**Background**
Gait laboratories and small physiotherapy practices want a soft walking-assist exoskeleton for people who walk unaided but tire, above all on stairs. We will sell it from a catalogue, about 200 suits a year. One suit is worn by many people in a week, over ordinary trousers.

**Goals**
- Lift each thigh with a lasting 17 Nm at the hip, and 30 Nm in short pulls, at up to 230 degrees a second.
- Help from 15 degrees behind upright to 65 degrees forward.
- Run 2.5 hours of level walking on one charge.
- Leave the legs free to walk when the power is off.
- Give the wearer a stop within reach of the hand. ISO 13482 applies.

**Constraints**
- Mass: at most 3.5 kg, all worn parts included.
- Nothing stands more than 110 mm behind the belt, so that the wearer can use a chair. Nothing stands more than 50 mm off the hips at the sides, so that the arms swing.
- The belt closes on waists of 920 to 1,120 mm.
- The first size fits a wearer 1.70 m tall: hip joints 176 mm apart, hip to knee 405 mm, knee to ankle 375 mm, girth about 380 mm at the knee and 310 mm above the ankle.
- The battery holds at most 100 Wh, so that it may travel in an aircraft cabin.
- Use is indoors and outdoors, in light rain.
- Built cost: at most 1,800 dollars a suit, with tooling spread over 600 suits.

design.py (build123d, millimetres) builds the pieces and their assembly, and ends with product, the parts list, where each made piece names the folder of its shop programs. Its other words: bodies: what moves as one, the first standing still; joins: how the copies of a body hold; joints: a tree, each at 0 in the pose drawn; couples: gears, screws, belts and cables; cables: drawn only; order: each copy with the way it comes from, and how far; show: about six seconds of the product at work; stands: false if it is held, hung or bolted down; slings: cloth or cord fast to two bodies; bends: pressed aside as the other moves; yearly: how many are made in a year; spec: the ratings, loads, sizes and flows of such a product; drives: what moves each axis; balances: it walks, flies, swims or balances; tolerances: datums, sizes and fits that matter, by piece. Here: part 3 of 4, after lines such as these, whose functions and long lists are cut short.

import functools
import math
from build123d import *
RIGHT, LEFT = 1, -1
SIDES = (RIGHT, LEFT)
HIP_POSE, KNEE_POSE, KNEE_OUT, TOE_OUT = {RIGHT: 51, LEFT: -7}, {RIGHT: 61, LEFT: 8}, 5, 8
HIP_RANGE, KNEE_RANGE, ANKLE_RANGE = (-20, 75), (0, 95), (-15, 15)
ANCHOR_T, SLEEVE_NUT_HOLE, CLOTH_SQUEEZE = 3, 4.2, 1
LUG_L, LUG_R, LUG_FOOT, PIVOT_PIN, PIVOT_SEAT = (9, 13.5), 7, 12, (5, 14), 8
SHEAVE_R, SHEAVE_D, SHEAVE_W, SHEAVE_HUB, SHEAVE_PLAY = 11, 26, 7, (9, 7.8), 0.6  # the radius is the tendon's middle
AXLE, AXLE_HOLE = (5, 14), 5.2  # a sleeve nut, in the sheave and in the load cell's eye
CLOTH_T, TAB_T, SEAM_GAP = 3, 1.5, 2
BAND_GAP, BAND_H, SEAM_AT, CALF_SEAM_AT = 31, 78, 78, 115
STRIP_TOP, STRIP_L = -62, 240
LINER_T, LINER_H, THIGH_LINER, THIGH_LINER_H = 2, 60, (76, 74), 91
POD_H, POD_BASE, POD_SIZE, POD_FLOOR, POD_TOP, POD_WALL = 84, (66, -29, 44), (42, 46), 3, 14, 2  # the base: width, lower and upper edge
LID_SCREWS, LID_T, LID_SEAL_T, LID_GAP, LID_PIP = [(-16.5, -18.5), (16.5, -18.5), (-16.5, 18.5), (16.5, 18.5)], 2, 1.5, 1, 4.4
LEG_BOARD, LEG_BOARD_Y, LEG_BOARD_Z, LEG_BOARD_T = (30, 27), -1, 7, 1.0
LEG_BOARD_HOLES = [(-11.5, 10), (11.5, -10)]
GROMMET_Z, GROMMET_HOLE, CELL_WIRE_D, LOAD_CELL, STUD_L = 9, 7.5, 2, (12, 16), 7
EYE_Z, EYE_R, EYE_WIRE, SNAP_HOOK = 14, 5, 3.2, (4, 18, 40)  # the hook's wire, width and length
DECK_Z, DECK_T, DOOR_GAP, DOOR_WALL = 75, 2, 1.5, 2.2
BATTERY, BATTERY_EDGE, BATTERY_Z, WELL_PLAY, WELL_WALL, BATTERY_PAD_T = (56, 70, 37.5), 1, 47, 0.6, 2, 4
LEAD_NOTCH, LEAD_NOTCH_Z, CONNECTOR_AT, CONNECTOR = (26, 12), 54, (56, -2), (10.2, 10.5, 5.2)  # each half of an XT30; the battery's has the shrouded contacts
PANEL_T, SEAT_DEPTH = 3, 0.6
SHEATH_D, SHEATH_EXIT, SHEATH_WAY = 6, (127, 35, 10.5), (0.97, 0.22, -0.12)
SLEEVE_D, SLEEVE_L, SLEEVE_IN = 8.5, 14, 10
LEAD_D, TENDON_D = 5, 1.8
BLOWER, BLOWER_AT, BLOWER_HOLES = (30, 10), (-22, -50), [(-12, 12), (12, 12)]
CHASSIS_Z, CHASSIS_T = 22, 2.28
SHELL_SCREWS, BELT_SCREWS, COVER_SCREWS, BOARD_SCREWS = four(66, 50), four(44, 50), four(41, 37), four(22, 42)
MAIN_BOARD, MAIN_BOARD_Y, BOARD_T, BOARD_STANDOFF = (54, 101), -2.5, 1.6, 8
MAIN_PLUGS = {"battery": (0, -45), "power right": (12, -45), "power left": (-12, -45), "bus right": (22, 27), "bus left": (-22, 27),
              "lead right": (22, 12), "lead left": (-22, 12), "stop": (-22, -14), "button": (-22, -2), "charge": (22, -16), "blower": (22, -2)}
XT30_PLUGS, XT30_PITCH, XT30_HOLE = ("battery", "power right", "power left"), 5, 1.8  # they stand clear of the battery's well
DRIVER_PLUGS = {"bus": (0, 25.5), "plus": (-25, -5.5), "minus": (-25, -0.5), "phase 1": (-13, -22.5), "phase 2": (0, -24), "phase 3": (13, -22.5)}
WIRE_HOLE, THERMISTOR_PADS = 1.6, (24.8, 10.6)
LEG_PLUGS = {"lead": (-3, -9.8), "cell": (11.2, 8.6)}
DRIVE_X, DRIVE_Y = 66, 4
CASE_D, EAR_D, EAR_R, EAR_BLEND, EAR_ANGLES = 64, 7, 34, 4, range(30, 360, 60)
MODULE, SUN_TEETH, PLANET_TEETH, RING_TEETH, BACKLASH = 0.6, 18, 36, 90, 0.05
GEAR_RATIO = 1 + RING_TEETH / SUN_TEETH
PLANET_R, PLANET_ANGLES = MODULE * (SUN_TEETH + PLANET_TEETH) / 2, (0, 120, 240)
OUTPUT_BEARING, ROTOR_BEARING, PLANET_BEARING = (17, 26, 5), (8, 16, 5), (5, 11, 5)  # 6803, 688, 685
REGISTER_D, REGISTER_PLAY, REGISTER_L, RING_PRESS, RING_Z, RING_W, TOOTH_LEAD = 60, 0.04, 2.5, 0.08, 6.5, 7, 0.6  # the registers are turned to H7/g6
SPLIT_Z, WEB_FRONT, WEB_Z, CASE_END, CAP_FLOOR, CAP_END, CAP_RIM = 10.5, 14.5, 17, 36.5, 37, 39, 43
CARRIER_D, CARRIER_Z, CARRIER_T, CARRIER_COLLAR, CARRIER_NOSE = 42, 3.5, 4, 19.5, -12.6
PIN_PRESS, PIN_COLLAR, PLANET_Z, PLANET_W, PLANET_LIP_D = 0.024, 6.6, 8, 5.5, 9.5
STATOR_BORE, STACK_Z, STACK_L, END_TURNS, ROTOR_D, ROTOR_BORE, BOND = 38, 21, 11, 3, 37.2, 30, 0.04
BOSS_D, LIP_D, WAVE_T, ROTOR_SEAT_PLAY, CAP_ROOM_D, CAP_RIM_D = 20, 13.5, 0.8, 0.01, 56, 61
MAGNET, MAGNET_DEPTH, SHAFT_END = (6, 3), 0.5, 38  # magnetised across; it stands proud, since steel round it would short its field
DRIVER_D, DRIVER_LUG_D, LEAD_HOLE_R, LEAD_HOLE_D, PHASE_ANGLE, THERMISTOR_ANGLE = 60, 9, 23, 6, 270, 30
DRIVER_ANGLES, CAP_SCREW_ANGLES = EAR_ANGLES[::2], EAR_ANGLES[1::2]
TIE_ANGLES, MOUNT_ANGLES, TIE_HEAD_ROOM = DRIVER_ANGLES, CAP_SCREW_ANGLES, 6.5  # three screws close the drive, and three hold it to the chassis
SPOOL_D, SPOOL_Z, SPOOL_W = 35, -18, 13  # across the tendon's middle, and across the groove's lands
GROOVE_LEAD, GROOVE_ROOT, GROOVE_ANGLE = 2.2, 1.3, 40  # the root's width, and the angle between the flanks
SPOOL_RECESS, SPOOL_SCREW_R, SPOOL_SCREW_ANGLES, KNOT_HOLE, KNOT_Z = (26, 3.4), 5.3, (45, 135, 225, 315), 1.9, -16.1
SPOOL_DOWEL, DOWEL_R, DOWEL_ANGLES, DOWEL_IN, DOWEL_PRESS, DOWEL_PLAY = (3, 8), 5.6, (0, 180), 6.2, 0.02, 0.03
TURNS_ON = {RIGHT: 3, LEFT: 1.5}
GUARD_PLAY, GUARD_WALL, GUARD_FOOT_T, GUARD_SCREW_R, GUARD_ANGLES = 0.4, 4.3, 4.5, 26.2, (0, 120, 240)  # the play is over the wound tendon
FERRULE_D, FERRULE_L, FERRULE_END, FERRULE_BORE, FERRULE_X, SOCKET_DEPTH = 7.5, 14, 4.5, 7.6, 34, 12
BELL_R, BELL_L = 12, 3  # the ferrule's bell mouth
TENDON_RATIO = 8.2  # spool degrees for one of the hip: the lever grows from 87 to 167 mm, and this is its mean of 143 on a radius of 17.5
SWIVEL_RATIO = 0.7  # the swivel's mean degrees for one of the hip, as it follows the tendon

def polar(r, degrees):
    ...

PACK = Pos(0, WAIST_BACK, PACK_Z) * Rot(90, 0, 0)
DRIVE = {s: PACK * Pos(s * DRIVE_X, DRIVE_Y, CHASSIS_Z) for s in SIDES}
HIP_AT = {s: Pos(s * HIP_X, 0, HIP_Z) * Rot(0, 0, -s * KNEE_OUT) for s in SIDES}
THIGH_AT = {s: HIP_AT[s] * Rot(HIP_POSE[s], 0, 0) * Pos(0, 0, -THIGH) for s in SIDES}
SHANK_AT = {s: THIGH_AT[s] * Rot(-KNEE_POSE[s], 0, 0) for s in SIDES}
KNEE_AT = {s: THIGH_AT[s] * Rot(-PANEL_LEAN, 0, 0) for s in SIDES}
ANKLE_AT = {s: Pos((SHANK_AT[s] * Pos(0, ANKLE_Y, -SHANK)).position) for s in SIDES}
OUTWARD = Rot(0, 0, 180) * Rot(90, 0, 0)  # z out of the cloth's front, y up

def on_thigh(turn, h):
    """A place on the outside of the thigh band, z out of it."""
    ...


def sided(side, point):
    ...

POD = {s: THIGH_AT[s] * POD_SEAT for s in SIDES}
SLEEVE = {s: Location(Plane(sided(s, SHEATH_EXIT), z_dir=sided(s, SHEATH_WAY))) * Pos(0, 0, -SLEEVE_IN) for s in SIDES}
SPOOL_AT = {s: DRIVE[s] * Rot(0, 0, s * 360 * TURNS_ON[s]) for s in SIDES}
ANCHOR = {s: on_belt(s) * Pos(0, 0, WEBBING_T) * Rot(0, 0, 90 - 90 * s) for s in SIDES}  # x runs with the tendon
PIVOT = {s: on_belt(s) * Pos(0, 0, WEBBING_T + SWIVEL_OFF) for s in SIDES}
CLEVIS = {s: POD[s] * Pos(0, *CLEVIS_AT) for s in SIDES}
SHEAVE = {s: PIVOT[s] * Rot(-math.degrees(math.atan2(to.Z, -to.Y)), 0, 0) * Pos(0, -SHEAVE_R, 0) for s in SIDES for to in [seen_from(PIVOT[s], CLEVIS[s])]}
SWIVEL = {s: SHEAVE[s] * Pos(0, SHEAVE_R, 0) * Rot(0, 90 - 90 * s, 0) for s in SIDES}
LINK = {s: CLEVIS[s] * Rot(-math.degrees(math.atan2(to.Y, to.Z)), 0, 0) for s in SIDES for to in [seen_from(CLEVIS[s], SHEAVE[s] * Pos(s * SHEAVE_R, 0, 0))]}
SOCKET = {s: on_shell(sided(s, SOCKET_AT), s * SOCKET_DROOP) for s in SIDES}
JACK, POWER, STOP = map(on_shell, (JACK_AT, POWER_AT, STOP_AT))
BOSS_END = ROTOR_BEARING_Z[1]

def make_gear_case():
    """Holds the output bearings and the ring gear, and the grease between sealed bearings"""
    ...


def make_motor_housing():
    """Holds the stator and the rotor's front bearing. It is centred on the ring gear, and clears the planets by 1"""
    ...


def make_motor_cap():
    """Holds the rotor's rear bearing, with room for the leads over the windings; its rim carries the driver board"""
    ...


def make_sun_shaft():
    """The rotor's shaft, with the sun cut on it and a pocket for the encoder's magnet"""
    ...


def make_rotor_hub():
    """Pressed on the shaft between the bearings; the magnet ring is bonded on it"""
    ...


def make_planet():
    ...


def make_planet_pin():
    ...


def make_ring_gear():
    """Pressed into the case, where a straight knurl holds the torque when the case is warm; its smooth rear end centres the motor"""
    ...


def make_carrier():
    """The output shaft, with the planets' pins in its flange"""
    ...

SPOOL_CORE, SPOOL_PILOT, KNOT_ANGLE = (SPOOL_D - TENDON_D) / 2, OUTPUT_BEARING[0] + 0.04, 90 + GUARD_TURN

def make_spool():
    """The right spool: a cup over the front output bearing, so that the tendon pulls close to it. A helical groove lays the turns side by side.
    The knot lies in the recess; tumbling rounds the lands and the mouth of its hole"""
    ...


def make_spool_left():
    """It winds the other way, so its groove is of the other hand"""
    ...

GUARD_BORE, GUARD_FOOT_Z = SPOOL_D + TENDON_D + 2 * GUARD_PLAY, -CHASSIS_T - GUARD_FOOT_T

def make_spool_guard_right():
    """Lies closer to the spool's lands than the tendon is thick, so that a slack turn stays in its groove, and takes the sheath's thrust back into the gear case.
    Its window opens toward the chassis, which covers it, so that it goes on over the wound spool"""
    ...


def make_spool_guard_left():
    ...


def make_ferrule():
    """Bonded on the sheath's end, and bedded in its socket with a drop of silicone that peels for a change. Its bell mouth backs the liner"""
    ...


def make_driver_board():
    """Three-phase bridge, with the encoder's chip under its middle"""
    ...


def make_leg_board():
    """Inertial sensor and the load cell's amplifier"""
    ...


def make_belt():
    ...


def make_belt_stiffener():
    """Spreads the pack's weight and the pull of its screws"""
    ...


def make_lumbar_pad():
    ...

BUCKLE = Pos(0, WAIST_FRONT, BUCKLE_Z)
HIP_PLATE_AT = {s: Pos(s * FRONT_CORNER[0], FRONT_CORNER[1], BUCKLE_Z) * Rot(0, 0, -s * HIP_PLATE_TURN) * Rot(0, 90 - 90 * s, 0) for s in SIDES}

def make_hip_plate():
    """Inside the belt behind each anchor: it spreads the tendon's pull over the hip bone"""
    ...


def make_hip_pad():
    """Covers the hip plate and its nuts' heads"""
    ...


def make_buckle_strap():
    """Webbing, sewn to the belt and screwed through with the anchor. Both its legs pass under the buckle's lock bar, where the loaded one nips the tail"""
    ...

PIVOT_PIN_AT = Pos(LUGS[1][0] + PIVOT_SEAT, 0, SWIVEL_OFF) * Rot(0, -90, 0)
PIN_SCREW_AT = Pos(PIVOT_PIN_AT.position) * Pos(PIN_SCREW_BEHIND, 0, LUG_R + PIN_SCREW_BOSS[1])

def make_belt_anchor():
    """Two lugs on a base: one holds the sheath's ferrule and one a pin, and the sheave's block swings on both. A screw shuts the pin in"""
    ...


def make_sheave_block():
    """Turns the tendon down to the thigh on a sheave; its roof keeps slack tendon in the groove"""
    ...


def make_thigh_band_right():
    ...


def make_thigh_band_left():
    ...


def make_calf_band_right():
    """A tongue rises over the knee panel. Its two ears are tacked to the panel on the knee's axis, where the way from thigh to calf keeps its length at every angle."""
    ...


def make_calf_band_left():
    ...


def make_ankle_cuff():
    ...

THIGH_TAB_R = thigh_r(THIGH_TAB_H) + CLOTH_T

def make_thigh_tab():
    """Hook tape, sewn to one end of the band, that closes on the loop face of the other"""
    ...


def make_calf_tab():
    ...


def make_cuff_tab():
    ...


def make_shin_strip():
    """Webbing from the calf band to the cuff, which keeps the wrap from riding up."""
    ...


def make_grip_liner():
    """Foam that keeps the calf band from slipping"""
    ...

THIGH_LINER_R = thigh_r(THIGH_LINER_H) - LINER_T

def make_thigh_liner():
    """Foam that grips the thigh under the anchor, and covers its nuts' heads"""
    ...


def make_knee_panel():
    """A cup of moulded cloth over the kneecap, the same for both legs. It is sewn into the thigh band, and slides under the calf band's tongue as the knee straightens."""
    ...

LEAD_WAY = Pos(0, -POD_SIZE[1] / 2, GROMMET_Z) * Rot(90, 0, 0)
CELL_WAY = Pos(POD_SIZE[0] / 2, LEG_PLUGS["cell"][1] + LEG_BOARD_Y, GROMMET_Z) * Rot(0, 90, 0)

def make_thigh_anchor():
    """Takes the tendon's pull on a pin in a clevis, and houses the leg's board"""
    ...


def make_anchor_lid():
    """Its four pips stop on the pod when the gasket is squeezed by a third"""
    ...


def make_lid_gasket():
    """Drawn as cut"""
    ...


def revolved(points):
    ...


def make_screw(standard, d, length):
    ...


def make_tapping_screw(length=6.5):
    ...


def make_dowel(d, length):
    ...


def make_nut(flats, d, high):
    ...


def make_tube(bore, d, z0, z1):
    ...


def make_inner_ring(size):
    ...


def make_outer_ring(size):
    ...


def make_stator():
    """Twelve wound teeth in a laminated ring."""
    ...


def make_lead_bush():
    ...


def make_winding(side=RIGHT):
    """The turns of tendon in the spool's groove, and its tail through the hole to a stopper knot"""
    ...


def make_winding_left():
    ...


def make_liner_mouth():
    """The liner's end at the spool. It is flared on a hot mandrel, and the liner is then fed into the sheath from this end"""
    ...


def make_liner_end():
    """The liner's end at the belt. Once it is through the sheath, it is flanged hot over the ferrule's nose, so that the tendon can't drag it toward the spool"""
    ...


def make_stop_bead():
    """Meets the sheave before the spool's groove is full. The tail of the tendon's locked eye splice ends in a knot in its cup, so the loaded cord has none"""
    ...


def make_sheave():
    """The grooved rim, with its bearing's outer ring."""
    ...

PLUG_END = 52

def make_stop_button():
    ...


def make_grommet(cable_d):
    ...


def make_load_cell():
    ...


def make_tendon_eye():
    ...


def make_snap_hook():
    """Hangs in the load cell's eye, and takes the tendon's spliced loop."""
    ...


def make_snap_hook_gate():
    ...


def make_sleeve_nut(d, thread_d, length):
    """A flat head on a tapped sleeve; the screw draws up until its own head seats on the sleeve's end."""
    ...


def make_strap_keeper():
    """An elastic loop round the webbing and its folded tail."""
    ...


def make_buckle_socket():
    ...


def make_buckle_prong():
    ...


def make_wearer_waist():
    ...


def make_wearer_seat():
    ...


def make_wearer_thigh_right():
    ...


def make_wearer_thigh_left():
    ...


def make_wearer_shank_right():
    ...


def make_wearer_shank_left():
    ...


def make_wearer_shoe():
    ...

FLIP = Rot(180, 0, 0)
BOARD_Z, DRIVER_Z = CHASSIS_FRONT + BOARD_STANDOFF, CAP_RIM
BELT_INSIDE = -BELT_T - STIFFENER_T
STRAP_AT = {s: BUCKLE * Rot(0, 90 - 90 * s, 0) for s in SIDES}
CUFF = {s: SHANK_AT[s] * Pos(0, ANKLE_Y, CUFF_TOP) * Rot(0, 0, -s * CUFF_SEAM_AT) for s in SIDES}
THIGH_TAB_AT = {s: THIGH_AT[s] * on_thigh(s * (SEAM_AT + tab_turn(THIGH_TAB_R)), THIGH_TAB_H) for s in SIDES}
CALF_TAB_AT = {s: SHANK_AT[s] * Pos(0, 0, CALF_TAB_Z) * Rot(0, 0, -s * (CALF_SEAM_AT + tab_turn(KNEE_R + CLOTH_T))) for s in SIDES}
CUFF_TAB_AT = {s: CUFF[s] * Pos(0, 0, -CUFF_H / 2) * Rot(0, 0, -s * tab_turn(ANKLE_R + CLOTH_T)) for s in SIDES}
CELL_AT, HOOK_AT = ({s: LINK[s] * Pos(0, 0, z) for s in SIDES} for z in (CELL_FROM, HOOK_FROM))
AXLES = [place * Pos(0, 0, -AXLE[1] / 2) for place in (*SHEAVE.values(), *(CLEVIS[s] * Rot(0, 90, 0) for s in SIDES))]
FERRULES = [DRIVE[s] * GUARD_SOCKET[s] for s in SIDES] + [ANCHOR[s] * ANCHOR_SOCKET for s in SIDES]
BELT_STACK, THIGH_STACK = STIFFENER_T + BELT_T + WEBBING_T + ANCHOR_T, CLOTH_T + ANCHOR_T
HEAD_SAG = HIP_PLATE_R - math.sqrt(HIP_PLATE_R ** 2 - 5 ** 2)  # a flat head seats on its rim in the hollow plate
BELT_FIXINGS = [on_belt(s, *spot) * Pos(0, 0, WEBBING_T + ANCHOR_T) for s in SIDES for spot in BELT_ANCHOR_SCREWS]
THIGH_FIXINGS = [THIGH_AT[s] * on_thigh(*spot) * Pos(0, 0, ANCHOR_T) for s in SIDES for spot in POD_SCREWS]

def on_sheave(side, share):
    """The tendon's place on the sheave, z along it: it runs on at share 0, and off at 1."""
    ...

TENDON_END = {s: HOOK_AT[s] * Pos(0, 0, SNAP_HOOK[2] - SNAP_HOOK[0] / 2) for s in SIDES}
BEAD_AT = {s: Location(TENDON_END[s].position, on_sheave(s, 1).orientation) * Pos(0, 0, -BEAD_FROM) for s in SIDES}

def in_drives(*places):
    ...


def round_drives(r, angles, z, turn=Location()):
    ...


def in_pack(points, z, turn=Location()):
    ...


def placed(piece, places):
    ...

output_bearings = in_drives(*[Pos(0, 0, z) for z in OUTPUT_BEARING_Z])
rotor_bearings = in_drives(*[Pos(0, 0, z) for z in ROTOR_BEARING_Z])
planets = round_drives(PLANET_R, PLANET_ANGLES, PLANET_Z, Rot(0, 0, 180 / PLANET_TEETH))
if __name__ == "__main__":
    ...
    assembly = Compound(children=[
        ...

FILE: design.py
        PACK * STOP * make_stop_button(),  # Emergency stop button-1
        PACK * STOP * Pos(0, 0, -PANEL_T) * FLIP * make_nut(19, 16, 3),  # Panel nut M16-1
        *placed(make_tube(SHEATH_D, SLEEVE_D + 0.6, 0, SLEEVE_L), [PACK * SLEEVE[s] for s in SIDES]),  # Sheath grommet
        *placed(make_gear_case(), in_drives()),  # Gear case
        *placed(make_ring_gear(), in_drives(Pos(0, 0, RING_Z))),  # Ring gear
        *placed(make_outer_ring(OUTPUT_BEARING), output_bearings),  # Output bearing outer
        *placed(make_inner_ring(OUTPUT_BEARING), output_bearings),  # Output bearing inner
        *placed(make_carrier(), in_drives()),  # Planet carrier
        *placed(make_dowel(*SPOOL_DOWEL), round_drives(DOWEL_R, DOWEL_ANGLES, CARRIER_NOSE + DOWEL_IN - SPOOL_DOWEL[1])),  # Spool dowel
        *placed(make_planet_pin(), round_drives(PLANET_R, PLANET_ANGLES, 0)),  # Planet pin
        *placed(make_inner_ring(PLANET_BEARING), planets),  # Planet bearing inner
        *placed(make_outer_ring(PLANET_BEARING), planets),  # Planet bearing outer
        *placed(make_planet(), planets),  # Planet gear
        *placed(make_motor_housing(), in_drives()),  # Motor housing
        *placed(make_stator(), in_drives()),  # Motor stator
        *placed(make_tube(ROTOR_BORE, ROTOR_D, STACK_Z, STACK_Z + STACK_L), in_drives()),  # Motor rotor
        *placed(make_rotor_hub(), in_drives()),  # Rotor hub
        *placed(make_sun_shaft(), in_drives()),  # Sun shaft
        *placed(make_outer_ring(ROTOR_BEARING), rotor_bearings),  # Rotor bearing outer
        *placed(make_inner_ring(ROTOR_BEARING), rotor_bearings),  # Rotor bearing inner
        *placed(make_tube(12, 15.8, 0, WAVE_T), in_drives(Pos(0, 0, BOSS_END + ROTOR_BEARING[2]))),  # Wave washer
        *placed(revolved([(0, 0), (MAGNET[0] / 2, 0), (MAGNET[0] / 2, MAGNET[1]), (0, MAGNET[1])]), in_drives(Pos(0, 0, SHAFT_END - MAGNET_DEPTH))),  # Encoder magnet
        *placed(make_motor_cap(), in_drives()),  # Motor cap
        *placed(make_lead_bush(), round_drives(LEAD_HOLE_R, (PHASE_ANGLE, THERMISTOR_ANGLE), 0)),  # Motor lead bush
        *placed(make_screw("ISO7380", 3, 12), round_drives(EAR_R, CAP_SCREW_ANGLES, CAP_RIM)),  # Cap screw
        *placed(make_driver_board(), in_drives(Pos(0, 0, DRIVER_Z))),  # Driver and encoder board
        *placed(make_screw("ISO7380", 3, 16), round_drives(EAR_R, DRIVER_ANGLES, DRIVER_Z + BOARD_T)),  # Driver screw
        *placed(make_screw("ISO7380", 3, 20), round_drives(EAR_R, TIE_ANGLES, 0, FLIP)),  # Tie screw
        *placed(make_screw("ISO7380", 3, 20), round_drives(EAR_R, MOUNT_ANGLES, -CHASSIS_T, FLIP)),  # Drive screw
        SPOOL_AT[RIGHT] * make_spool(),  # Tendon spool-1
        SPOOL_AT[LEFT] * make_spool_left(),  # Tendon spool left-1
        *placed(make_screw("ISO4762", 3, 8), round_drives(SPOOL_SCREW_R, SPOOL_SCREW_ANGLES, SPOOL_Z + SPOOL_RECESS[1], FLIP)),  # Spool screw
        SPOOL_AT[RIGHT] * make_winding(),  # Tendon winding-1
        SPOOL_AT[LEFT] * make_winding_left(),  # Tendon winding left-1
        DRIVE[RIGHT] * make_spool_guard_right(),  # Spool guard right-1
        DRIVE[LEFT] * make_spool_guard_left(),  # Spool guard left-1
        *placed(make_screw("ISO7380", 3, 10), [DRIVE[s] * Pos(*sided(s, polar(GUARD_SCREW_R, a)), GUARD_FOOT_Z) * FLIP for s in SIDES for a in GUARD_ANGLES]),  # Guard screw
        *placed(make_ferrule(), FERRULES),  # Ferrule
        *placed(make_liner_mouth(), FERRULES[:2]),  # Liner mouth
        *placed(make_liner_end(), FERRULES[2:]),  # Liner end
        Location() * make_belt(),  # Waist belt-1
        Location() * make_belt_stiffener(),  # Belt stiffener-1
        Location() * make_lumbar_pad(),  # Lumbar pad-1
        *placed(make_screw("ISO7380", 4, 30), in_pack(BELT_SCREWS, BELT_INSIDE, FLIP)),  # Belt screw
        *placed(make_buckle_strap(), STRAP_AT.values()),  # Buckle strap
        *placed(make_strap_keeper(), STRAP_AT.values()),  # Strap keeper
        BUCKLE * make_buckle_socket(),  # Buckle socket-1
        BUCKLE * make_buckle_prong(),  # Buckle prong-1
        *placed(make_hip_plate(), HIP_PLATE_AT.values()),  # Hip plate
        *placed(make_hip_pad(), HIP_PLATE_AT.values()),  # Hip pad
        *placed(make_belt_anchor(), ANCHOR.values()),  # Belt anchor
        *placed(make_dowel(*PIVOT_PIN), [ANCHOR[s] * PIVOT_PIN_AT for s in SIDES]),  # Pivot pin
        *placed(make_tapping_screw(9.5), [ANCHOR[s] * PIN_SCREW_AT for s in SIDES]),  # Retaining screw
        *placed(make_sheave_block(), SWIVEL.values()),  # Sheave block
        *placed(make_sheave(), SHEAVE.values()),  # Sheave
        *placed(make_tube(AXLE[0], SHEAVE_HUB[0], -SHEAVE_HUB[1] / 2, SHEAVE_HUB[1] / 2), SHEAVE.values()),  # Sheave hub
        *placed(make_sleeve_nut(AXLE[0], 4, AXLE[1]), AXLES),  # Axle
        *placed(make_screw("ISO7380", 4, 8), [at * Pos(0, 0, AXLE[1]) for at in AXLES]),  # Axle screw
        *placed(make_sleeve_nut(4, 3, BELT_STACK - CLOTH_SQUEEZE), [at * Pos(0, 0, -BELT_STACK - HEAD_SAG) for at in BELT_FIXINGS]),  # Belt sleeve nut
        *placed(make_sleeve_nut(4, 3, THIGH_STACK - CLOTH_SQUEEZE), [at * Pos(0, 0, -THIGH_STACK) for at in THIGH_FIXINGS]),  # Sleeve nut
        *placed(make_screw("ISO7380", 3, 5), BELT_FIXINGS + THIGH_FIXINGS),  # Anchor screw
        THIGH_AT[RIGHT] * make_thigh_band_right(),  # Thigh band right-1
        THIGH_AT[LEFT] * make_thigh_band_left(),  # Thigh band left-1
        *placed(make_thigh_tab(), [at * OUTWARD.inverse() * Pos(0, -THIGH_TAB_R, 0) for at in THIGH_TAB_AT.values()]),  # Thigh tab
        *placed(make_thigh_liner(), [POD[s] * Pos(0, THIGH_LINER_H - POD_H, -CLOTH_T) * OUTWARD.inverse() * Pos(0, -THIGH_LINER_R - LINER_T, 0) for s in SIDES]),  # Thigh liner
        *placed(make_knee_panel(), KNEE_AT.values()),  # Knee panel
        SHANK_AT[RIGHT] * make_calf_band_right(),  # Calf band right-1
        SHANK_AT[LEFT] * make_calf_band_left(),  # Calf band left-1
        *placed(make_calf_tab(), CALF_TAB_AT.values()),  # Calf tab
        *placed(make_grip_liner(), [SHANK_AT[s] * Pos(0, 0, -BAND_GAP - BAND_H / 2) * Rot(0, 0, 180) for s in SIDES]),  # Grip liner
        *placed(make_shin_strip(), [SHANK_AT[s] * Pos(0, 0, STRIP_TOP - STRIP_L / 2) for s in SIDES]),  # Shin strip
        *placed(make_ankle_cuff(), CUFF.values()),  # Ankle cuff
        *placed(make_cuff_tab(), CUFF_TAB_AT.values()),  # Cuff tab
        *placed(make_thigh_anchor(), POD.values()),  # Thigh anchor
        *placed(make_leg_board(), [POD[s] * Pos(0, LEG_BOARD_Y, LEG_BOARD_Z) for s in SIDES]),  # Leg sensor board
        *placed(make_tapping_screw(), [POD[s] * Pos(x, y + LEG_BOARD_Y, LEG_BOARD_Z + LEG_BOARD_T) for s in SIDES for x, y in LEG_BOARD_HOLES]),  # Sensor screw
        *placed(make_lid_gasket(), [POD[s] * Pos(0, 0, POD_TOP) for s in SIDES]),  # Lid gasket
        *placed(make_anchor_lid(), [POD[s] * Pos(0, 0, POD_TOP + LID_GAP) for s in SIDES]),  # Anchor lid
        *placed(make_tapping_screw(9.5), [POD[s] * Pos(x, y, POD_TOP + LID_GAP + LID_T) for s in SIDES for x, y in LID_SCREWS]),  # Lid screw
        *placed(make_grommet(LEAD_D), [POD[s] * LEAD_WAY for s in SIDES]),  # Lead grommet
        *placed(make_grommet(CELL_WIRE_D), [POD[s] * CELL_WAY for s in SIDES]),  # Cell grommet
        *placed(make_load_cell(), CELL_AT.values()),  # Load cell
        *placed(make_tendon_eye(), [CELL_AT[s] * Pos(0, 0, LOAD_CELL[1]) for s in SIDES]),  # Tendon eye
        *placed(make_tendon_eye(), [CELL_AT[s] * FLIP for s in SIDES]),  # Clevis eye
        *placed(make_snap_hook(), HOOK_AT.values()),  # Snap hook
        *placed(make_snap_hook_gate(), HOOK_AT.values()),  # Snap hook gate
        *placed(make_stop_bead(), BEAD_AT.values()),  # Stop bead
        Location() * make_wearer_waist(),  # Wearer waist-1
        Location() * make_wearer_seat(),  # Wearer seat-1
        THIGH_AT[RIGHT] * make_wearer_thigh_right(),  # Wearer thigh right-1
        THIGH_AT[LEFT] * make_wearer_thigh_left(),  # Wearer thigh left-1
        SHANK_AT[RIGHT] * make_wearer_shank_right(),  # Wearer shank right-1
        SHANK_AT[LEFT] * make_wearer_shank_left(),  # Wearer shank left-1
        *placed(make_wearer_shoe(), [ANKLE_AT[s] * Rot(0, 0, -s * TOE_OUT) for s in SIDES]),  # Wearer shoe
    ])


def made(name, material, finish, **more):
    return {name: {"folder": name.lower().replace(" ", "_"), "material": material, "finish": finish, **more}}


def bought(name, sold_as, **more):
    return {name: {"bought": sold_as, **more}}


def thread(male, d, pitch, z0, z1):
    return {"male": male, "d": d, "pitch": pitch, "from": [0, 0, z0], "to": [0, 0, z1]}


def each(name, group=0, count=1):
    """The copies of a piece in one group of them: group 0 is the right side's, 1 the left's."""
    return [f"{name}-{group * count + k + 1}" for k in range(count)]


def handed(name, group):
    """The copy of a piece whose left one is its mirror image."""
    return f"{name} left-1" if group else f"{name}-1"


def spot(place, *point):
    return [round(v, 2) for v in (place * Pos(*point or (0, 0, 0))).position]


def way(place, *direction):
    return [round(v, 5) for v in ((place * Pos(*direction)).position - place.position).normalized()]


CLOTH, BLACK, TROUSERS, TENDON = "#17181c fabric", "#232327 plastic", "#c2a687 fabric", "#b9bcc0 fabric"
MOTOR = "frameless brushless motor 60 x 11 with thermistor, 24 V, 0.07 N m/A, 0.3 ohm, 0.5 N m rated, 1.5 N m peak, 2900 rpm"
PIECES = {
    **made("Pack shell", "PC-ABS V0", "white plastic"), **made("Back plate", "PC-ABS V0", BLACK), **made("Rear cover", "PC-ABS V0", "#222226 plastic"), **made("Battery door", "PA12", "#2c2c31 paint"),
    **made("Gasket", "foam", "black foam"), **made("Door gasket", "foam", "black foam"), **made("Battery pad", "foam", "dark grey foam"), **made("Chassis", "aluminium 5052-H32", "aluminium"),
    **made("Main board", "FR4", "green plastic"), **made("Driver and encoder board", "FR4", "green plastic"), **made("Leg sensor board", "FR4", "green plastic"),
    **made("Gear case", "aluminium 6061-T6", "aluminium"), **made("Motor housing", "aluminium 6061-T6", "aluminium"), **made("Motor cap", "aluminium 6061-T6", "aluminium"),
    **made("Ring gear", "alloy steel 42CrMo4", "steel"), **made("Planet gear", "alloy steel 42CrMo4", "steel"), **made("Sun shaft", "alloy steel 42CrMo4", "steel"), **made("Planet pin", "alloy steel 42CrMo4", "steel"),
    **made("Planet carrier", "aluminium 7075-T6", "aluminium"), **made("Rotor hub", "aluminium 7075-T6", "aluminium"),
    **made("Tendon spool", "aluminium 6061-T6", "dark grey anodised aluminium"), **made("Tendon spool left", "aluminium 6061-T6", "dark grey anodised aluminium"),
    **made("Spool guard right", "aluminium 6061-T6", "aluminium"), **made("Spool guard left", "aluminium 6061-T6", "aluminium"), **made("Ferrule", "brass C360", "brass"),
    **made("Waist belt", "fabric", CLOTH), **made("Belt stiffener", "PC", BLACK), **made("Lumbar pad", "foam", "#17181c foam"), **made("Buckle strap", "fabric", CLOTH), **made("Belt anchor", "PA12", BLACK),
    **made("Hip plate", "PC", BLACK), **made("Hip pad", "foam", "#17181c foam"), **made("Sheave block", "PA12", BLACK),
    **made("Thigh band right", "fabric", CLOTH), **made("Thigh band left", "fabric", CLOTH), **made("Calf band right", "fabric", CLOTH), **made("Calf band left", "fabric", CLOTH),
    **made("Knee panel", "fabric", CLOTH), **made("Ankle cuff", "fabric", CLOTH), **made("Shin strip", "fabric", CLOTH),
    **made("Thigh tab", "fabric", CLOTH), **made("Calf tab", "fabric", CLOTH), **made("Cuff tab", "fabric", CLOTH), **made("Grip liner", "foam", "dark grey foam"),
    **made("Thigh anchor", "PA12", BLACK), **made("Anchor lid", "PA12", BLACK), **made("Lid gasket", "foam", "black foam"), **made("Thigh liner", "foam", "dark grey foam"),
    **bought("Battery", "lithium-ion battery 6S1P 18650, 21.6 V 3.5 Ah 76 Wh, 10 A, with protection board and thermistor", finish="#2a62b8 plastic", grams=320),
    **bought("Motor stator", MOTOR, finish="copper", material="electrical steel M270-35A", grams=125), **bought("Motor rotor", MOTOR, finish="steel", material="steel C45", grams=32),
    **bought("Output bearing outer", "BEARING 6803"), **bought("Output bearing inner", "BEARING 6803"), **bought("Rotor bearing outer", "BEARING 688"), **bought("Rotor bearing inner", "BEARING 688"),
    **bought("Planet bearing outer", "BEARING 685"), **bought("Planet bearing inner", "BEARING 685"),
    **bought("Wave washer", "wave spring washer 12 x 15.8 x 0.15, free height 1.6, for bearing 688", finish="steel", material="spring steel", grams=0.2, flexible=True),
    **bought("Encoder magnet", "MAGNET 6x3"), **bought("Board standoff", "STANDOFF M3x8"), **bought("Clinch nut M4", "CLINCH M4"), **bought("Clinch nut M3", "CLINCH M3"), **bought("Insert", "INSERT M3x6"),
    **bought("Blower", "blower fan 30 x 30 x 10, 5 V 0.5 W, 0.6 l/s", finish="black plastic", material="PBT-GF30", grams=7),
    **{name: {"bought": "rope sheave 26 x 7 for 2 mm cord, on a sealed ball bearing, bore 5, 800 N", "finish": finish, "material": material, "grams": grams}
       for name, finish, material, grams in (("Sheave", "dark grey anodised aluminium", "aluminium 6061-T6", 7), ("Sheave hub", "stainless steel", "stainless steel 420", 3))},
    **bought("Spool dowel", "ISO2338 3x8"), **bought("Pivot pin", "ISO2338 5x14"),
    **bought("Strap keeper", "elastic keeper loop for 50 mm webbing", finish=CLOTH, material="fabric", grams=1),
    **{f"Battery {half}": {"bought": "XT30 plug and socket, 15 A", "finish": "yellow plastic", "material": "PA6", "grams": 1} for half in ("socket", "plug")},
    **{f"Power {half}": {"bought": "XT30 board connector with its cable plug, 15 A", "finish": "yellow plastic", "material": "PA6", "grams": 1} for half in ("socket", "plug")},
    **bought("Plate seal", "closed-cell EPDM sponge strip 2 x 2.5, self-adhesive", finish="black foam", material="foam", grams=0.8),
    **{name: {"bought": "graphite-filled PTFE tube 3 x 2, the sheath's liner", "finish": "dark grey plastic", "material": "PTFE", "grams": 0.04} for name in ("Liner mouth", "Liner end")},
    **{name: {"bought": "snap hook DIN 5299 C 4 x 40", "finish": "stainless steel", "material": "stainless steel 316", "grams": grams} for name, grams in (("Snap hook", 6.5), ("Snap hook gate", 1.5))},
    **bought("Stop bead", "stopper ball 12 mm for 2 mm cord, with a cup for the knot", finish=BLACK, material="PA6", grams=0.8),
    # Every machine screw has a nylon locking patch; liquid lock would crack the shells
    **bought("Board screw", "ISO7380 M3x8"), **bought("Back plate screw", "ISO7380 M3x8"), **bought("Cover screw", "ISO7380 M3x8"), **bought("Door screw", "ISO7380 M3x8"),
    **bought("Driver screw", "ISO7380 M3x16"), **bought("Anchor screw", "ISO7380 M3x5"), **bought("Tie screw", "ISO7380 M3x20"), **bought("Axle screw", "ISO7380 M4x8"), **bought("Blower screw", "ISO4762 M2x12"),
    **bought("Chassis screw", "ISO7380 M3x8"), **bought("Cap screw", "ISO7380 M3x12"), **bought("Guard screw", "ISO7380 M3x10"), **bought("Drive screw", "ISO7380 M3x20"), **bought("Spool screw", "ISO4762 M3x8"),
    **bought("Belt screw", "ISO7380 M4x30"), **bought("Sensor screw", "TAPPING 2.2x6.5"), **bought("Lid screw", "TAPPING 2.2x9.5"), **bought("Retaining screw", "TAPPING 2.2x9.5"),
    **bought("Sleeve nut", "flat-head sleeve nut M3 x 5, head 10", finish="stainless steel", material="stainless steel 304", grams=0.7, threads=[thread(False, 3, 0.5, 5, -0.8)]),
    **bought("Belt sleeve nut", "flat-head sleeve nut M3 x 9, head 10", finish="stainless steel", material="stainless steel 304", grams=0.9, threads=[thread(False, 3, 0.5, 9, -0.8)]),
    **bought("Axle", "flat-head sleeve nut M4 x 14, sleeve 5, head 10", finish="stainless steel", material="stainless steel 304", grams=1.2, threads=[thread(False, 4, 0.7, AXLE[1], -0.8)]),
    **bought("Lead socket", "M12 A-coded panel socket, 4 poles, 4 A", finish="nickel", material="brass C360", grams=11, threads=[thread(True, 12, 1, 0, -9), thread(True, 12, 1, 2, 10)]),
    **bought("Plug collar", "M12 A-coded plug, 4 poles, moulded on its lead", finish="nickel", material="brass C360", grams=7, threads=[thread(False, 12, 1, 3, 10)]),
    **bought("Plug boot", "M12 A-coded plug, 4 poles, moulded on its lead", finish="black plastic", material="PVC", grams=6),
    **bought("Panel nut M12", "panel nut M12 x 1", finish="nickel", material="brass C360", grams=1.7, threads=[thread(False, 12, 1, 0, 2.5)]),
    **bought("Panel nut M8", "panel nut M8 x 1", finish="nickel", material="brass C360", grams=0.9, threads=[thread(False, 8, 1, 0, 2)]),
    **bought("Panel nut M16", "panel nut M16 x 1", finish="nickel", material="brass C360", grams=2.8, threads=[thread(False, 16, 1, 0, 3)]),
    **bought("Charge socket", "JACK 5.5x2.1"),
    **bought("Power button", "push button 12 mm with ring lamp, latching, 36 V 2 A", finish="stainless steel", grams=8, threads=[thread(True, 12, 1, 0, -11)]),
    **bought("Emergency stop button", "emergency stop button 16 mm, latching, two normally closed contacts, 30 V 3 A", finish="red plastic", grams=14, threads=[thread(True, 16, 1, 0, -11)]),
    **bought("Sheath grommet", "silicone sleeve grommet 6 x 9.1 x 14", finish="grey rubber", material="silicone", grams=0.4),
    **bought("Motor lead bush", "flanged grommet, bore 3.8, hole 6", finish="black rubber", material="silicone", grams=0.1),
    **bought("Lead grommet", "strain-relief grommet for 5 mm cable, hole 7.5", finish="black rubber", material="rubber", grams=0.4),
    **bought("Cell grommet", "sealing strain-relief grommet for 2 mm cable, hole 7.5", finish="black rubber", material="rubber", grams=0.4),
    **{name: {"bought": "braided UHMWPE cord 1.8 mm, 3 kN", "finish": TENDON, "material": "fabric", "grams": 0.4} for name in ("Tendon winding", "Tendon winding left")},
    **bought("Load cell", "in-line load cell 500 N, M4 studs", finish="stainless steel", material="stainless steel 304", grams=11, threads=[thread(True, 4, 0.7, 0, 1 - STUD_L), thread(True, 4, 0.7, LOAD_CELL[1], LOAD_CELL[1] + STUD_L - 1)]),
    **{name: {"bought": "eye nut M4", "finish": "stainless steel", "material": "stainless steel 304", "grams": 4.5, "threads": [thread(False, 4, 0.7, 0, STUD_L)]} for name in ("Tendon eye", "Clevis eye")},
    **bought("Buckle socket", "side-release buckle 50 mm, with a ladder lock at each end", finish=BLACK, material="acetal (POM)", grams=16), **bought("Buckle prong", "side-release buckle 50 mm, with a ladder lock at each end", finish=BLACK, material="acetal (POM)", grams=11),
    **{name: {"bought": "the wearer, in his clothes", "prop": True, "material": "foam", "finish": finish} for name, finish in
       (("Wearer waist", "#8a9fab fabric"), ("Wearer seat", TROUSERS), *((f"Wearer {part} {n}", TROUSERS) for part in ("thigh", "shank") for n in ("right", "left")), ("Wearer shoe", "#e6e6ee fabric"))},
}

BODIES, JOINS, JOINTS, COUPLES, DRIVES, SLINGS, BENDS, CABLES = {"waist": ["Waist belt-1"]}, [], [], [], [], [], [], []
SIDE_NAME = {RIGHT: "right", LEFT: "left"}

# Supply rails, and what hangs on them
#   21.6 V battery, 10 A, plugged in under the door; 15 A fuse on the main board. Charged through the barrel socket at 25.2 V, 2 A.
#   Motor rail, 21.6 V, 10 A: through the main board's switch, which the emergency stop and the controller each open; XT30 leads to both driver boards, 7 A each.
#   The stop's second contact breaks the enable line of both gate drivers. Both ways are off while the controller is in reset.
#   5 V, 0.7 A from the main board's converter, switched by the power button: both leg leads and the blower. 3.3 V is made on each board.
#   Each motor (7 A lasting; the driver caps it at 12.5 A): three leads and its thermistor to its driver board, whose chip reads the magnet on the sun shaft. No brakes.
#   CAN joins the main board, both driver boards and both leg boards. Each leg board reads its inertial sensor and its load cell.
WIRE_Z, DRIVER_TOP = 40, CHASSIS_Z + DRIVER_Z + BOARD_T
SHEATH_ROUND = [(157, -121, 975), (180, -91, 989), (199, -48, 996), (204, 0, 988), (200, 46, 976), (181, 86, 964)]
LEAD_HANGS = {RIGHT: [("waist", (126, -163, 773)), ("waist", (160, -135, 717)), ("thigh", (188, -55, 675)), ("thigh", (194, 24, 642)), ("thigh", (198, 92, 607)), ("thigh", (200, 108, 572)),
                      ("thigh", (194, 89, 548)), ("thigh", (188, 74, 577)), ("thigh", (186, 100, 626)), ("thigh", (196, 163, 642)), ("thigh", (192, 239, 636))],
              LEFT: [("waist", (-124, -162, 755)), ("waist", (-134, -135, 663)), ("thigh", (-146, -128, 570)), ("thigh", (-158, -132, 480)), ("thigh", (-168, -158, 437)), ("thigh", (-174, -155, 482)),
                     ("thigh", (-172, -112, 530)), ("thigh", (-168, -56, 541))]}


def cable(d, finish, *stations):
    """stations: (body, point, direction); where no direction is given, the cable runs on smoothly."""
    points = [Vector(*station[1]) for station in stations]
    onward = lambda k: (points[min(k + 1, len(points) - 1)] - points[max(k - 1, 0)]).normalized()
    CABLES.append({"d": d, "finish": finish, "through": [[station[0], list(station[1]), list(station[2]) if len(station) > 2 else [round(v, 3) for v in onward(k)]] for k, station in enumerate(stations)]})


def along(body, place, z, sense=1):
    return (body, spot(place, 0, 0, z), way(place, 0, 0, sense))


def inside(*points):
    return [("waist", spot(PACK, *point)) for point in points]


def from_plug(name, sense=1):
    return along("waist", PACK * Pos(MAIN_PLUGS[name]), BOARD_Z + BOARD_T + (2 * CONNECTOR[1] if name in XT30_PLUGS else 0), sense)


connector = PACK * Pos(*CONNECTOR_AT, DECK_Z + CONNECTOR[2] / 2) * Rot(90, 0, 0)
in_door = lambda point, direction: ("waist", spot(PACK, *point), way(PACK, *direction))
cable(3.6, "red rubber", in_door((BATTERY[0] / 2, 22, 78), (1, 0, 0)), in_door((42, 22, 78), (1, 0, 0)), along("waist", connector, -CONNECTOR[1]))
cable(3.6, "red rubber", along("waist", connector, CONNECTOR[1]), in_door((33, -37.6, 78.5), (-1, 0, 0)), in_door((20, -37.6, 79), (-1, 0, 0)), in_door((4, -40, 66), (-0.3, -0.2, -1)), from_plug("battery", -1))
cable(2.4, "red rubber", from_plug("charge"), *inside((16, -26, WIRE_Z), (6, -37, WIRE_Z), (5.5, -49, WIRE_Z - 1)), along("waist", PACK * JACK, -13))
cable(2, "white rubber", from_plug("button"), *inside((-16, 8, WIRE_Z), (-4, 34, WIRE_Z)), along("waist", PACK * POWER, -17))
for colour, off in (("red", 0.6), ("black", -0.6)):
    route = [(x, y + off, z - off) for x, y, z in ((26, -3, 37), (30, -6, 31), (25, -9, 25), (4, -15, 24.8), (-9, -24, 20))]
    cable(1, f"{colour} rubber", along("waist", PACK * Pos(MAIN_PLUGS["blower"]) * Pos(0, off), BOARD_Z + BOARD_T), *inside(*route), in_door((-14, BLOWER_AT[1] + BLOWER[0] / 2, 16 - off), (0, -1, 0)))
cable(2.4, "yellow rubber", from_plug("stop"), *inside((-25, -26, 36), (-32, -44, 33), (-48, -43, 30), (-70, -41, 28), (-98, -30, 28), (-116, -27, 22), (-114, -20, 6), (-112, -9, 1)), along("waist", PACK * STOP, -20))

for g, s in enumerate(SIDES):
    n, one, at = SIDE_NAME[s], lambda name: f"{name}-{g + 1}", DRIVE[s]
    spool, rotor, swivel, sheave, link, bead, thigh, shank, foot = (f"{n} {part}" for part in ("spool", "rotor", "swivel", "sheave", "load cell", "bead", "thigh", "shank", "foot"))
    thigh_band, calf_band, guard = (f"{part} {n}-1" for part in ("Thigh band", "Calf band", "Spool guard"))
    drum, winding = handed("Tendon spool", g), handed("Tendon winding", g)
    BODIES[spool] = [one("Planet carrier"), drum, winding, *each("Output bearing inner", g, 2), *each("Planet pin", g, 3), *each("Planet bearing inner", g, 3), *each("Spool screw", g, 4), *each("Spool dowel", g, 2)]
    BODIES[rotor] = [one("Sun shaft"), one("Rotor hub"), one("Motor rotor"), one("Encoder magnet"), *each("Rotor bearing inner", g, 2)]
    BODIES[swivel], BODIES[sheave] = [*map(one, ("Sheave block", "Sheave hub", "Axle", "Axle screw"))], [one("Sheave")]
    BODIES[link] = [*map(one, ("Load cell", "Clevis eye", "Tendon eye", "Snap hook", "Snap hook gate"))]
    BODIES[bead] = [one("Stop bead")]
    BODIES[thigh] = [thigh_band, *map(one, ("Knee panel", "Thigh tab", "Thigh liner", "Thigh anchor", "Anchor lid", "Lid gasket", "Leg sensor board", "Lead grommet", "Cell grommet")), f"Wearer thigh {n}-1",
                     *each("Sensor screw", g, 2), *each("Lid screw", g, 4), *each("Sleeve nut", g, 4), *each("Anchor screw", g + 2, 4), *each("Axle", g + 2), *each("Axle screw", g + 2)]
    BODIES[shank] = [calf_band, *map(one, ("Calf tab", "Grip liner", "Shin strip", "Ankle cuff", "Cuff tab")), f"Wearer shank {n}-1"]
    BODIES[foot] = [one("Wearer shoe")]
    axis = way(at, 0, 0, 1)
    # Hip, knee and ankle are the wearer's own, each taken as one hinge; his muscles move and hold knee and ankle
    JOINTS += [
        {"name": f"{n} hip", "type": "hinge", "on": "waist", "moves": thigh, "at": spot(HIP_AT[s]), "axis": way(HIP_AT[s], 1, 0, 0), "range": [a - HIP_POSE[s] for a in HIP_RANGE]},
        {"name": f"{n} knee", "type": "hinge", "on": thigh, "moves": shank, "at": spot(THIGH_AT[s]), "axis": way(HIP_AT[s], -1, 0, 0), "range": [a - KNEE_POSE[s] for a in KNEE_RANGE], "holds_by": "load"},
        {"name": f"{n} ankle", "type": "hinge", "on": shank, "moves": foot, "at": spot(ANKLE_AT[s]), "axis": [1, 0, 0], "range": list(ANKLE_RANGE), "holds_by": "load"},
        {"name": spool, "type": "hinge", "on": "waist", "moves": spool, "at": spot(at), "axis": axis},
        {"name": rotor, "type": "hinge", "on": "waist", "moves": rotor, "at": spot(at, 0, 0, STACK_Z), "axis": axis},
        {"name": swivel, "type": "hinge", "on": "waist", "moves": swivel, "at": spot(PIVOT[s]), "axis": way(PIVOT[s], -1, 0, 0)},
        {"name": sheave, "type": "hinge", "on": swivel, "moves": sheave, "at": spot(SHEAVE[s]), "axis": way(SWIVEL[s], 0, 0, 1)},
        {"name": link, "type": "hinge", "on": thigh, "moves": link, "at": spot(CLEVIS[s]), "axis": way(CLEVIS[s], 1, 0, 0), "slack": True},
        {"name": bead, "type": "hinge", "on": thigh, "moves": bead, "at": spot(BEAD_AT[s]), "axis": way(BEAD_AT[s], 0, 0, 1), "slack": True}]
    COUPLES += [{"follows": spool, "drive": f"{n} hip", "ratio": s * TENDON_RATIO, "cable": True},
                {"follows": swivel, "drive": f"{n} hip", "ratio": SWIVEL_RATIO, "cable": True},
                {"follows": rotor, "drive": spool, "ratio": GEAR_RATIO, "between": [one("Sun shaft"), each("Planet gear", g, 3)[0]]}]
    for k, (planet, outer, inner, pin) in enumerate(zip(*(each(name, g, 3) for name in ("Planet gear", "Planet bearing outer", "Planet bearing inner", "Planet pin")))):
        name = f"{n} planet {k + 1}"
        BODIES[name] = [planet, outer]
        JOINTS.append({"name": name, "type": "hinge", "on": spool, "moves": name, "at": spot(at, *polar(PLANET_R, PLANET_ANGLES[k]), PLANET_Z + 2), "axis": axis})
        COUPLES.append({"follows": name, "drive": spool, "ratio": -RING_TEETH / PLANET_TEETH, "between": [planet, one("Ring gear")]})
        JOINS += [[outer, planet, "press"], [inner, pin, "press"], [pin, one("Planet carrier"), "press"]]
    # The gears pass 0.95. The sheath bends by 162 degrees, at a friction of 0.1, and passes 0.75 with its sheave: 122 N lasting reach the thigh, and 215 N at the driver's cap.
    # A leg that pulls back against that cap meets 420 N before the motor yields. Pulling 120 N on a battery down to 18 V, the spool winds 660 mm/s: 230 degrees a second on the longest lever.
    # The tendon only lifts the thigh; the wearer straightens it
    DRIVES.append({"joint": f"{n} hip", "by": [one("Motor stator"), one("Motor rotor")], "rated": 17, "peak": 30, "speed": 230, "brake": False})
    JOINS += [[one("Ring gear"), one("Gear case"), "press"], [one("Motor stator"), one("Motor housing"), "glue"], [one("Motor rotor"), one("Rotor hub"), "glue"], [one("Rotor hub"), one("Sun shaft"), "press"],
              [one("Encoder magnet"), one("Sun shaft"), "glue"], [winding, drum, "tie"],
              [each("Output bearing outer", g, 2)[0], one("Gear case"), "press"], *([ring, one("Planet carrier"), "press"] for ring in each("Output bearing inner", g, 2)),
              *([ring, one("Sun shaft"), "press"] for ring in each("Rotor bearing inner", g, 2)),
              [one("Snap hook"), one("Tendon eye"), "linked"], [one("Liner mouth"), one("Ferrule"), "press"], [one("Liner end"), f"Ferrule-{g + 3}", "press"],
              [one("Ferrule"), guard, "glue"], [f"Ferrule-{g + 3}", one("Belt anchor"), "glue"], [one("Pivot pin"), one("Belt anchor"), "glue"], [one("Sheath grommet"), "Pack shell-1", "press"],
              *([bush, one("Motor cap"), "press"] for bush in each("Motor lead bush", g, 2)), *([dowel, one("Planet carrier"), "press"] for dowel in each("Spool dowel", g, 2)),
              [one("Buckle strap"), "Waist belt-1", "sew"], [one("Strap keeper"), one("Buckle strap"), "sew"], [one("Hip pad"), one("Hip plate"), "glue"], [one("Thigh liner"), thigh_band, "sew"],
              [one("Thigh tab"), thigh_band, "sew"], [one("Knee panel"), thigh_band, "sew"], [one("Calf tab"), calf_band, "sew"], [one("Grip liner"), calf_band, "sew"],
              [one("Shin strip"), calf_band, "sew"], [one("Shin strip"), one("Ankle cuff"), "sew"], [one("Cuff tab"), one("Ankle cuff"), "sew"]]
    # The knee panel is tacked to the calf band's ears too, and each tab closes by hook and loop
    SLINGS.append([one("Knee panel"), thigh, shank])

    # The sheath is a lined steel coil in a grey jacket; the tendon runs through it, over the sheave, and on bare to the thigh
    socket, anchor, cell = FERRULES[g], FERRULES[g + 2], CELL_AT[s]
    sheath = [along("waist", socket, FERRULE_L), along("waist", PACK * SLEEVE[s], 0), along("waist", PACK * SLEEVE[s], SLEEVE_L + 1),
              *[("waist", sided(s, point)) for point in SHEATH_ROUND], along("waist", anchor, FERRULE_L, -1)]
    cable(SHEATH_D, "#7d7f84 plastic", along("waist", socket, FERRULE_END), *sheath, along("waist", anchor, FERRULE_END, -1))
    over = [along(swivel, on_sheave(s, share), 0) for share in (0, 0.5, 1)]
    off_spool = SPOOL_AT[s] * Pos(*sided(s, polar(SPOOL_D / 2, KNOT_ANGLE - 360 * TURNS_ON[s])), KNOT_Z + TURNS_ON[s] * GROOVE_LEAD)
    cable(TENDON_D, TENDON, (spool, spot(off_spool), way(socket, 0, 0, 1)), along("waist", socket, BELL_L), *sheath, along("waist", anchor, 0, -1), *over, along(bead, BEAD_AT[s], 0), (thigh, spot(TENDON_END[s]), over[-1][2]))
    # The leg's lead carries 5 V and CAN; then come the load cell's wires and the harness in the pack
    plug, grommet, bend = PACK * SOCKET[s], POD[s] * LEAD_WAY, THIGH_AT[s] * on_thigh(s * 16, 36)
    cable(LEAD_D, "black rubber", along("waist", plug, 30), along("waist", plug, PLUG_END + 4), *[(thigh if body == "thigh" else body, point) for body, point in LEAD_HANGS[s]],
          (thigh, spot(THIGH_AT[s] * on_thigh(s * 42, 40), 0, 0, 7)), (thigh, spot(bend, 0, 0, 7), way(bend, s, 0, 0)), along(thigh, grommet, 6, -1),
          along(thigh, grommet, 2 - LEG_PLUGS["lead"][1] - LEG_BOARD_Y - POD_SIZE[1] / 2, -1))
    cable(CELL_WIRE_D, "black rubber", (link, spot(cell, LOAD_CELL[0] / 2, 0, LOAD_CELL[1] / 2), way(cell, 1, 0, 0)), (thigh, spot(POD[s], 24, 44, 11)), (thigh, spot(POD[s], 35, 20, 9)),
          along(thigh, POD[s] * CELL_WAY, 6, -1), along(thigh, POD[s] * CELL_WAY, LEG_PLUGS["cell"][0] + 2 - POD_SIZE[0] / 2, -1))
    cable(3, "grey rubber", from_plug(f"lead {n}"), *inside(*[sided(s, point) for point in ((25, 0, WIRE_Z + 1), (27, -28, WIRE_Z + 1), (35, -45, WIRE_Z), (60, -41, WIRE_Z), (86, -29, 38))]), along("waist", plug, -12))
    on_driver = lambda name: (s * DRIVE_X + DRIVER_PLUGS[name][0], DRIVE_Y + DRIVER_PLUGS[name][1])
    cable(3, "blue rubber", from_plug(f"bus {n}"), *inside(*[sided(s, point) for point in ((26, 40, WIRE_Z), (40, 47, 54), (60, 45, 67))]), ("waist", spot(PACK, *on_driver("bus"), DRIVER_TOP + 2), way(PACK, 0, -1, 0)))
    x, y = on_driver("plus")
    detour = [(24, -48, 61), (46, -47, 65), (54, -31, 70)] if s == RIGHT else [(-24, -48, 61), (-46, -47, 65), (-78, -30, 70)]
    cable(3.6, "red rubber", from_plug(f"power {n}"), *inside(*detour, (x, y - 8, 70)), ("waist", spot(PACK, x, y, DRIVER_TOP + 1), way(PACK, 0, 1, -0.6)))
    for k in (-1, 0, 1):
        hole = at * Pos(polar(LEAD_HOLE_R, PHASE_ANGLE)) * Pos(polar(0.9, 270 + 120 * k))
        cable(1.5, "black rubber", along("waist", hole, STACK_Z + STACK_L + END_TURNS), ("waist", spot(hole, 0, 0, CAP_END), way(at, 0.5 * k, 0, 1)), ("waist", spot(at, *DRIVER_PLUGS[f"phase {k + 2}"], DRIVER_Z), way(at, k, 0, 0.4)))
    hole = at * Pos(polar(LEAD_HOLE_R, THERMISTOR_ANGLE))
    cable(1, "white rubber", along("waist", hole, STACK_Z + STACK_L + END_TURNS), along("waist", hole, CAP_END), along("waist", at * Pos(THERMISTOR_PADS), DRIVER_Z))

JOINS += [*([copy, "Chassis-1", "press"] for copy in each("Board standoff", 0, 4) + each("Clinch nut M4", 0, 4) + each("Clinch nut M3", 0, 8)),
          # The inserts are knurled, and are set with heat
          *([copy, "Pack shell-1", "press"] for copy in each("Insert", 0, 4)), *([copy, "Rear cover-1", "press"] for copy in each("Insert", 2, 2)),
          *([copy, "Main board-1", "solder"] for copy in each("Power socket", 0, 3)), ["Plate seal-1", "Back plate-1", "glue"], ["Door gasket-1", "Rear cover-1", "glue"], ["Battery socket-1", "Rear cover-1", "glue"],
          ["Battery door-1", "Rear cover-1", "snap"], ["Battery pad-1", "Battery door-1", "glue"],
          ["Lumbar pad-1", "Belt stiffener-1", "glue"]]  # by self-adhesive hook-and-loop tape: the pad comes off for washing, and uncovers the belt's screws


def put(copies, place=None, direction=(0, 0, 1), travel=40):
    """A step of the assembly: the copies come along a direction of that place."""
    copies = [copies] if isinstance(copies, str) else copies
    return {"put": copies} if place is None else {"put": copies, "from": way(place, *direction), "travel": travel}


def wrapped(copy):
    return {"put": [copy], "in_place": "wound"}


BACK, FRONT = (0, 0, 1), (0, 0, -1)


def ferrule_steps(k):
    liner = put(f"Liner mouth-{k + 1}" if k < 2 else f"Liner end-{k - 1}", FERRULES[k], FRONT, 6)
    return [{"group": f"ferrule {k}", "steps": [put(f"Ferrule-{k + 1}"), liner]}, put(f"@ferrule {k}", FERRULES[k], BACK, 20)]


def drive_steps(g):
    one, at = lambda name: f"{name}-{g + 1}", DRIVE[SIDES[g]]
    bearing = lambda kind, k, count: [each(f"{kind} bearing {ring}", g, count)[k] for ring in ("outer", "inner")]
    return [
        *({"group": f"planet {g}{k}", "steps": [put(each("Planet gear", g, 3)[k]), put(bearing("Planet", k, 3), at, FRONT, 10)]} for k in range(3)),
        {"group": f"carrier {g}", "steps": [put(one("Planet carrier")), put(each("Spool dowel", g, 2), at, FRONT, 10), put(bearing("Output", 1, 2), at, FRONT, 22),
                                            put(each("Planet pin", g, 3), at, BACK, 10), *(put(f"@planet {g}{k}", at, BACK, 10) for k in range(3))]},
        {"group": f"hub {g}", "steps": [put(one("Rotor hub")), put(one("Motor rotor"), at, BACK, 15)]},
        {"group": f"rotor {g}", "steps": [put(one("Sun shaft")), put(bearing("Rotor", 0, 2), at, BACK, 30), put(f"@hub {g}", at, BACK, 25), put(bearing("Rotor", 1, 2), at, BACK, 12), put(one("Encoder magnet"), at, BACK, 6)]},
        # The rotor goes in on a guide rod, inside a sleeve of film; the wave washer is stuck into the cap with grease
        {"group": f"motor {g}", "steps": [put(one("Motor housing")), put(one("Motor stator"), at, BACK, 25), put(f"@rotor {g}", at, BACK, 35), put(one("Wave washer"), at, BACK, 8), put(one("Motor cap"), at, BACK, 12),
                                          put(each("Motor lead bush", g, 2), at, BACK, 8), put(each("Cap screw", g, 3), at, BACK, 15), put(one("Driver and encoder board"), at, BACK, 8), put(each("Driver screw", g, 3), at, BACK, 20)]},
        # The carrier is pressed into the front bearing alone, whose inner ring stands on a tube anvil
        {"group": f"drive {g}", "steps": [put(one("Gear case")), put(bearing("Output", 0, 2), at, FRONT, 10), put(one("Ring gear"), at, BACK, 12),
                                          put(f"@carrier {g}", at, BACK, 30), put(f"@motor {g}", at, BACK, 12), put(each("Tie screw", g, 3), at, FRONT, 25)]},
        {"group": f"guard {g}", "steps": [put(f"Spool guard {SIDE_NAME[SIDES[g]]}-1"), *ferrule_steps(g)]}]


def mounting_steps(g):
    one, at = lambda name: f"{name}-{g + 1}", DRIVE[SIDES[g]]
    return [put(f"@drive {g}", at, BACK, 20), put(each("Drive screw", g, 3), at, FRONT, 25), put(handed("Tendon spool", g), at, FRONT, 12), put(each("Spool screw", g, 4), at, FRONT, 18), wrapped(handed("Tendon winding", g)),
            put(f"@guard {g}", at, FRONT, 22), put(each("Guard screw", g, 3), at, FRONT, 25)]


def fixing_steps(group, nuts):
    places = (BELT_FIXINGS + THIGH_FIXINGS)[4 * group:4 * group + 4]
    return [step for at, nut, screw in zip(places, nuts, each("Anchor screw", group, 4)) for step in (put(nut, at, FRONT, 14), put(screw, at, BACK, 10))]


def axle_steps(k):
    return [put(each("Axle", k), AXLES[k], FRONT, 16), put(each("Axle screw", k), AXLES[k], BACK, 10)]


def belt_anchor_steps(g):
    s, one = SIDES[g], lambda name: f"{name}-{g + 1}"
    return [put(one("Hip plate"), HIP_PLATE_AT[s], (0, -1, 0), 30), put(one("Belt anchor"), ANCHOR[s], BACK, 20), *fixing_steps(g, each("Belt sleeve nut", g, 4)), put(one("Hip pad"), HIP_PLATE_AT[s], (0, -1, 0), 30),
            {"group": f"block {g}", "steps": [put(one("Sheave block")), put([one("Sheave"), one("Sheave hub")], SWIVEL[s], (0, -1, 0), 30), *axle_steps(g)]},
            put(f"@block {g}", ANCHOR[s], BACK, 30), put(one("Pivot pin"), ANCHOR[s], (1, 0, 0), 21), put(one("Retaining screw"), ANCHOR[s], BACK, 12), *ferrule_steps(g + 2)]


def panel_steps(copy, nut, place):
    return [put(copy, PACK * place, BACK, 25), put(nut, PACK * place, FRONT, 17)]


def wrap_steps(g):
    s, one, n = SIDES[g], lambda name: f"{name}-{g + 1}", SIDE_NAME[SIDES[g]]
    pod, hook, scaled = POD[s], HOOK_AT[s], lambda mm, *direction: [round(mm * v, 2) for v in way(HOOK_AT[s], *direction)]
    return [
        {"group": f"clip {g}", "steps": [put([one("Snap hook"), one("Snap hook gate")]),
                                         {"put": [one("Tendon eye")], "turn": {"at": spot(hook, 0, 0, SNAP_HOOK[1] / 2), "axis": way(hook, 0, -1, 0), "angle": 90},
                                          "path": [scaled(10, 0, 0, 1), scaled(20, 1, 0, 0)], "aside": {one("Snap hook gate"): scaled(9, -1, 0, 0)}}]},
        {"group": f"link {g}", "steps": [put(one("Load cell")), put(f"@clip {g}", LINK[s], BACK, 10), put(one("Clevis eye"), LINK[s], FRONT, 10)]},
        {"group": f"anchor {g}", "steps": [put(one("Thigh anchor")), put(f"@link {g}", pod, BACK, 20), *axle_steps(g + 2), put(one("Cell grommet"), pod * CELL_WAY, BACK, 10),
                                           put(one("Lead grommet"), pod * LEAD_WAY, BACK, 10), put(one("Leg sensor board"), pod, BACK, 15), put(each("Sensor screw", g, 2), pod, BACK, 15),
                                           put(one("Lid gasket"), pod, BACK, 8), put(one("Anchor lid"), pod, BACK, 8), put(each("Lid screw", g, 4), pod, BACK, 12)]},
        {"group": f"wrap {g}", "steps": [put(f"Thigh band {n}-1"), put(one("Thigh tab"), THIGH_TAB_AT[s], BACK, 30), put(one("Knee panel"), THIGH_AT[s], (0, -0.3, -1), 80),
                                         put(f"Calf band {n}-1", SHANK_AT[s], FRONT, 60), put(one("Grip liner"), SHANK_AT[s], (0, 1, 0), 30),
                                         put(one("Calf tab"), CALF_TAB_AT[s], (0, 1, 0), 30), put(one("Shin strip"), SHANK_AT[s], (0, 1, 0), 20),
                                         put(one("Ankle cuff"), SHANK_AT[s], (0, -1, 0), 30), put(one("Cuff tab"), CUFF_TAB_AT[s], (0, 1, 0), 30), put(f"@anchor {g}", pod, BACK, 30),
                                         *fixing_steps(g + 2, each("Sleeve nut", g, 4)), put(one("Thigh liner"), pod, FRONT, 20)]}]


ORDER = [
    *drive_steps(0), *drive_steps(1),
    {"group": "chassis", "steps": [put("Chassis-1"), put(each("Board standoff", 0, 4), PACK, FRONT, 12), put(each("Clinch nut M4", 0, 4) + each("Clinch nut M3", 0, 4), PACK, BACK, 8), put(each("Clinch nut M3", 1, 4), PACK, FRONT, 8),
                                   put("Main board-1", PACK, BACK, 10), put(each("Board screw", 0, 4), PACK, BACK, 12), *(put([f"Power {half}-{k + 1}" for half in ("socket", "plug")], PACK, BACK, 10) for k in range(3)),
                                   put("Blower-1", PACK, FRONT, 10), put(each("Blower screw", 0, 2), PACK, FRONT, 15),
                                   *mounting_steps(0), *mounting_steps(1)]},
    {"group": "pack", "steps": [
        put("Pack shell-1"), put(each("Insert", 0, 4), PACK, FRONT, 70),
        *panel_steps("Lead socket-1", "Panel nut M12-1", SOCKET[RIGHT]), *panel_steps("Lead socket-2", "Panel nut M12-2", SOCKET[LEFT]), *panel_steps("Power button-1", "Panel nut M12-3", POWER),
        *panel_steps("Charge socket-1", "Panel nut M8-1", JACK), *panel_steps("Emergency stop button-1", "Panel nut M16-1", STOP),
        *(put(f"Sheath grommet-{g + 1}", PACK * SLEEVE[s], BACK, 30) for g, s in enumerate(SIDES)),
        put("@chassis", PACK, FRONT, 130), put(each("Chassis screw", 0, 4), PACK, FRONT, 70),
        {"group": "plate", "steps": [put("Back plate-1"), wrapped("Plate seal-1")]}, put("@plate", PACK, FRONT, 80), put(each("Back plate screw", 0, 4), PACK, FRONT, 70),
        {"group": "cover", "steps": [put("Rear cover-1"), put(each("Insert", 2, 2), PACK, BACK, 12), put("Door gasket-1", PACK, BACK, 10)]},
        put("Gasket-1", PACK, BACK, 30), put("@cover", PACK, BACK, 60), put(each("Cover screw", 0, 4), PACK, BACK, 65), put("Battery-1", PACK, BACK, 45), put(["Battery socket-1", "Battery plug-1"], PACK, BACK, 15),
        {"group": "door", "steps": [put("Battery door-1"), put("Battery pad-1", PACK, FRONT, 25)]}, put("@door", PACK, BACK, 25), put(each("Door screw", 0, 2), PACK, BACK, 15)]},
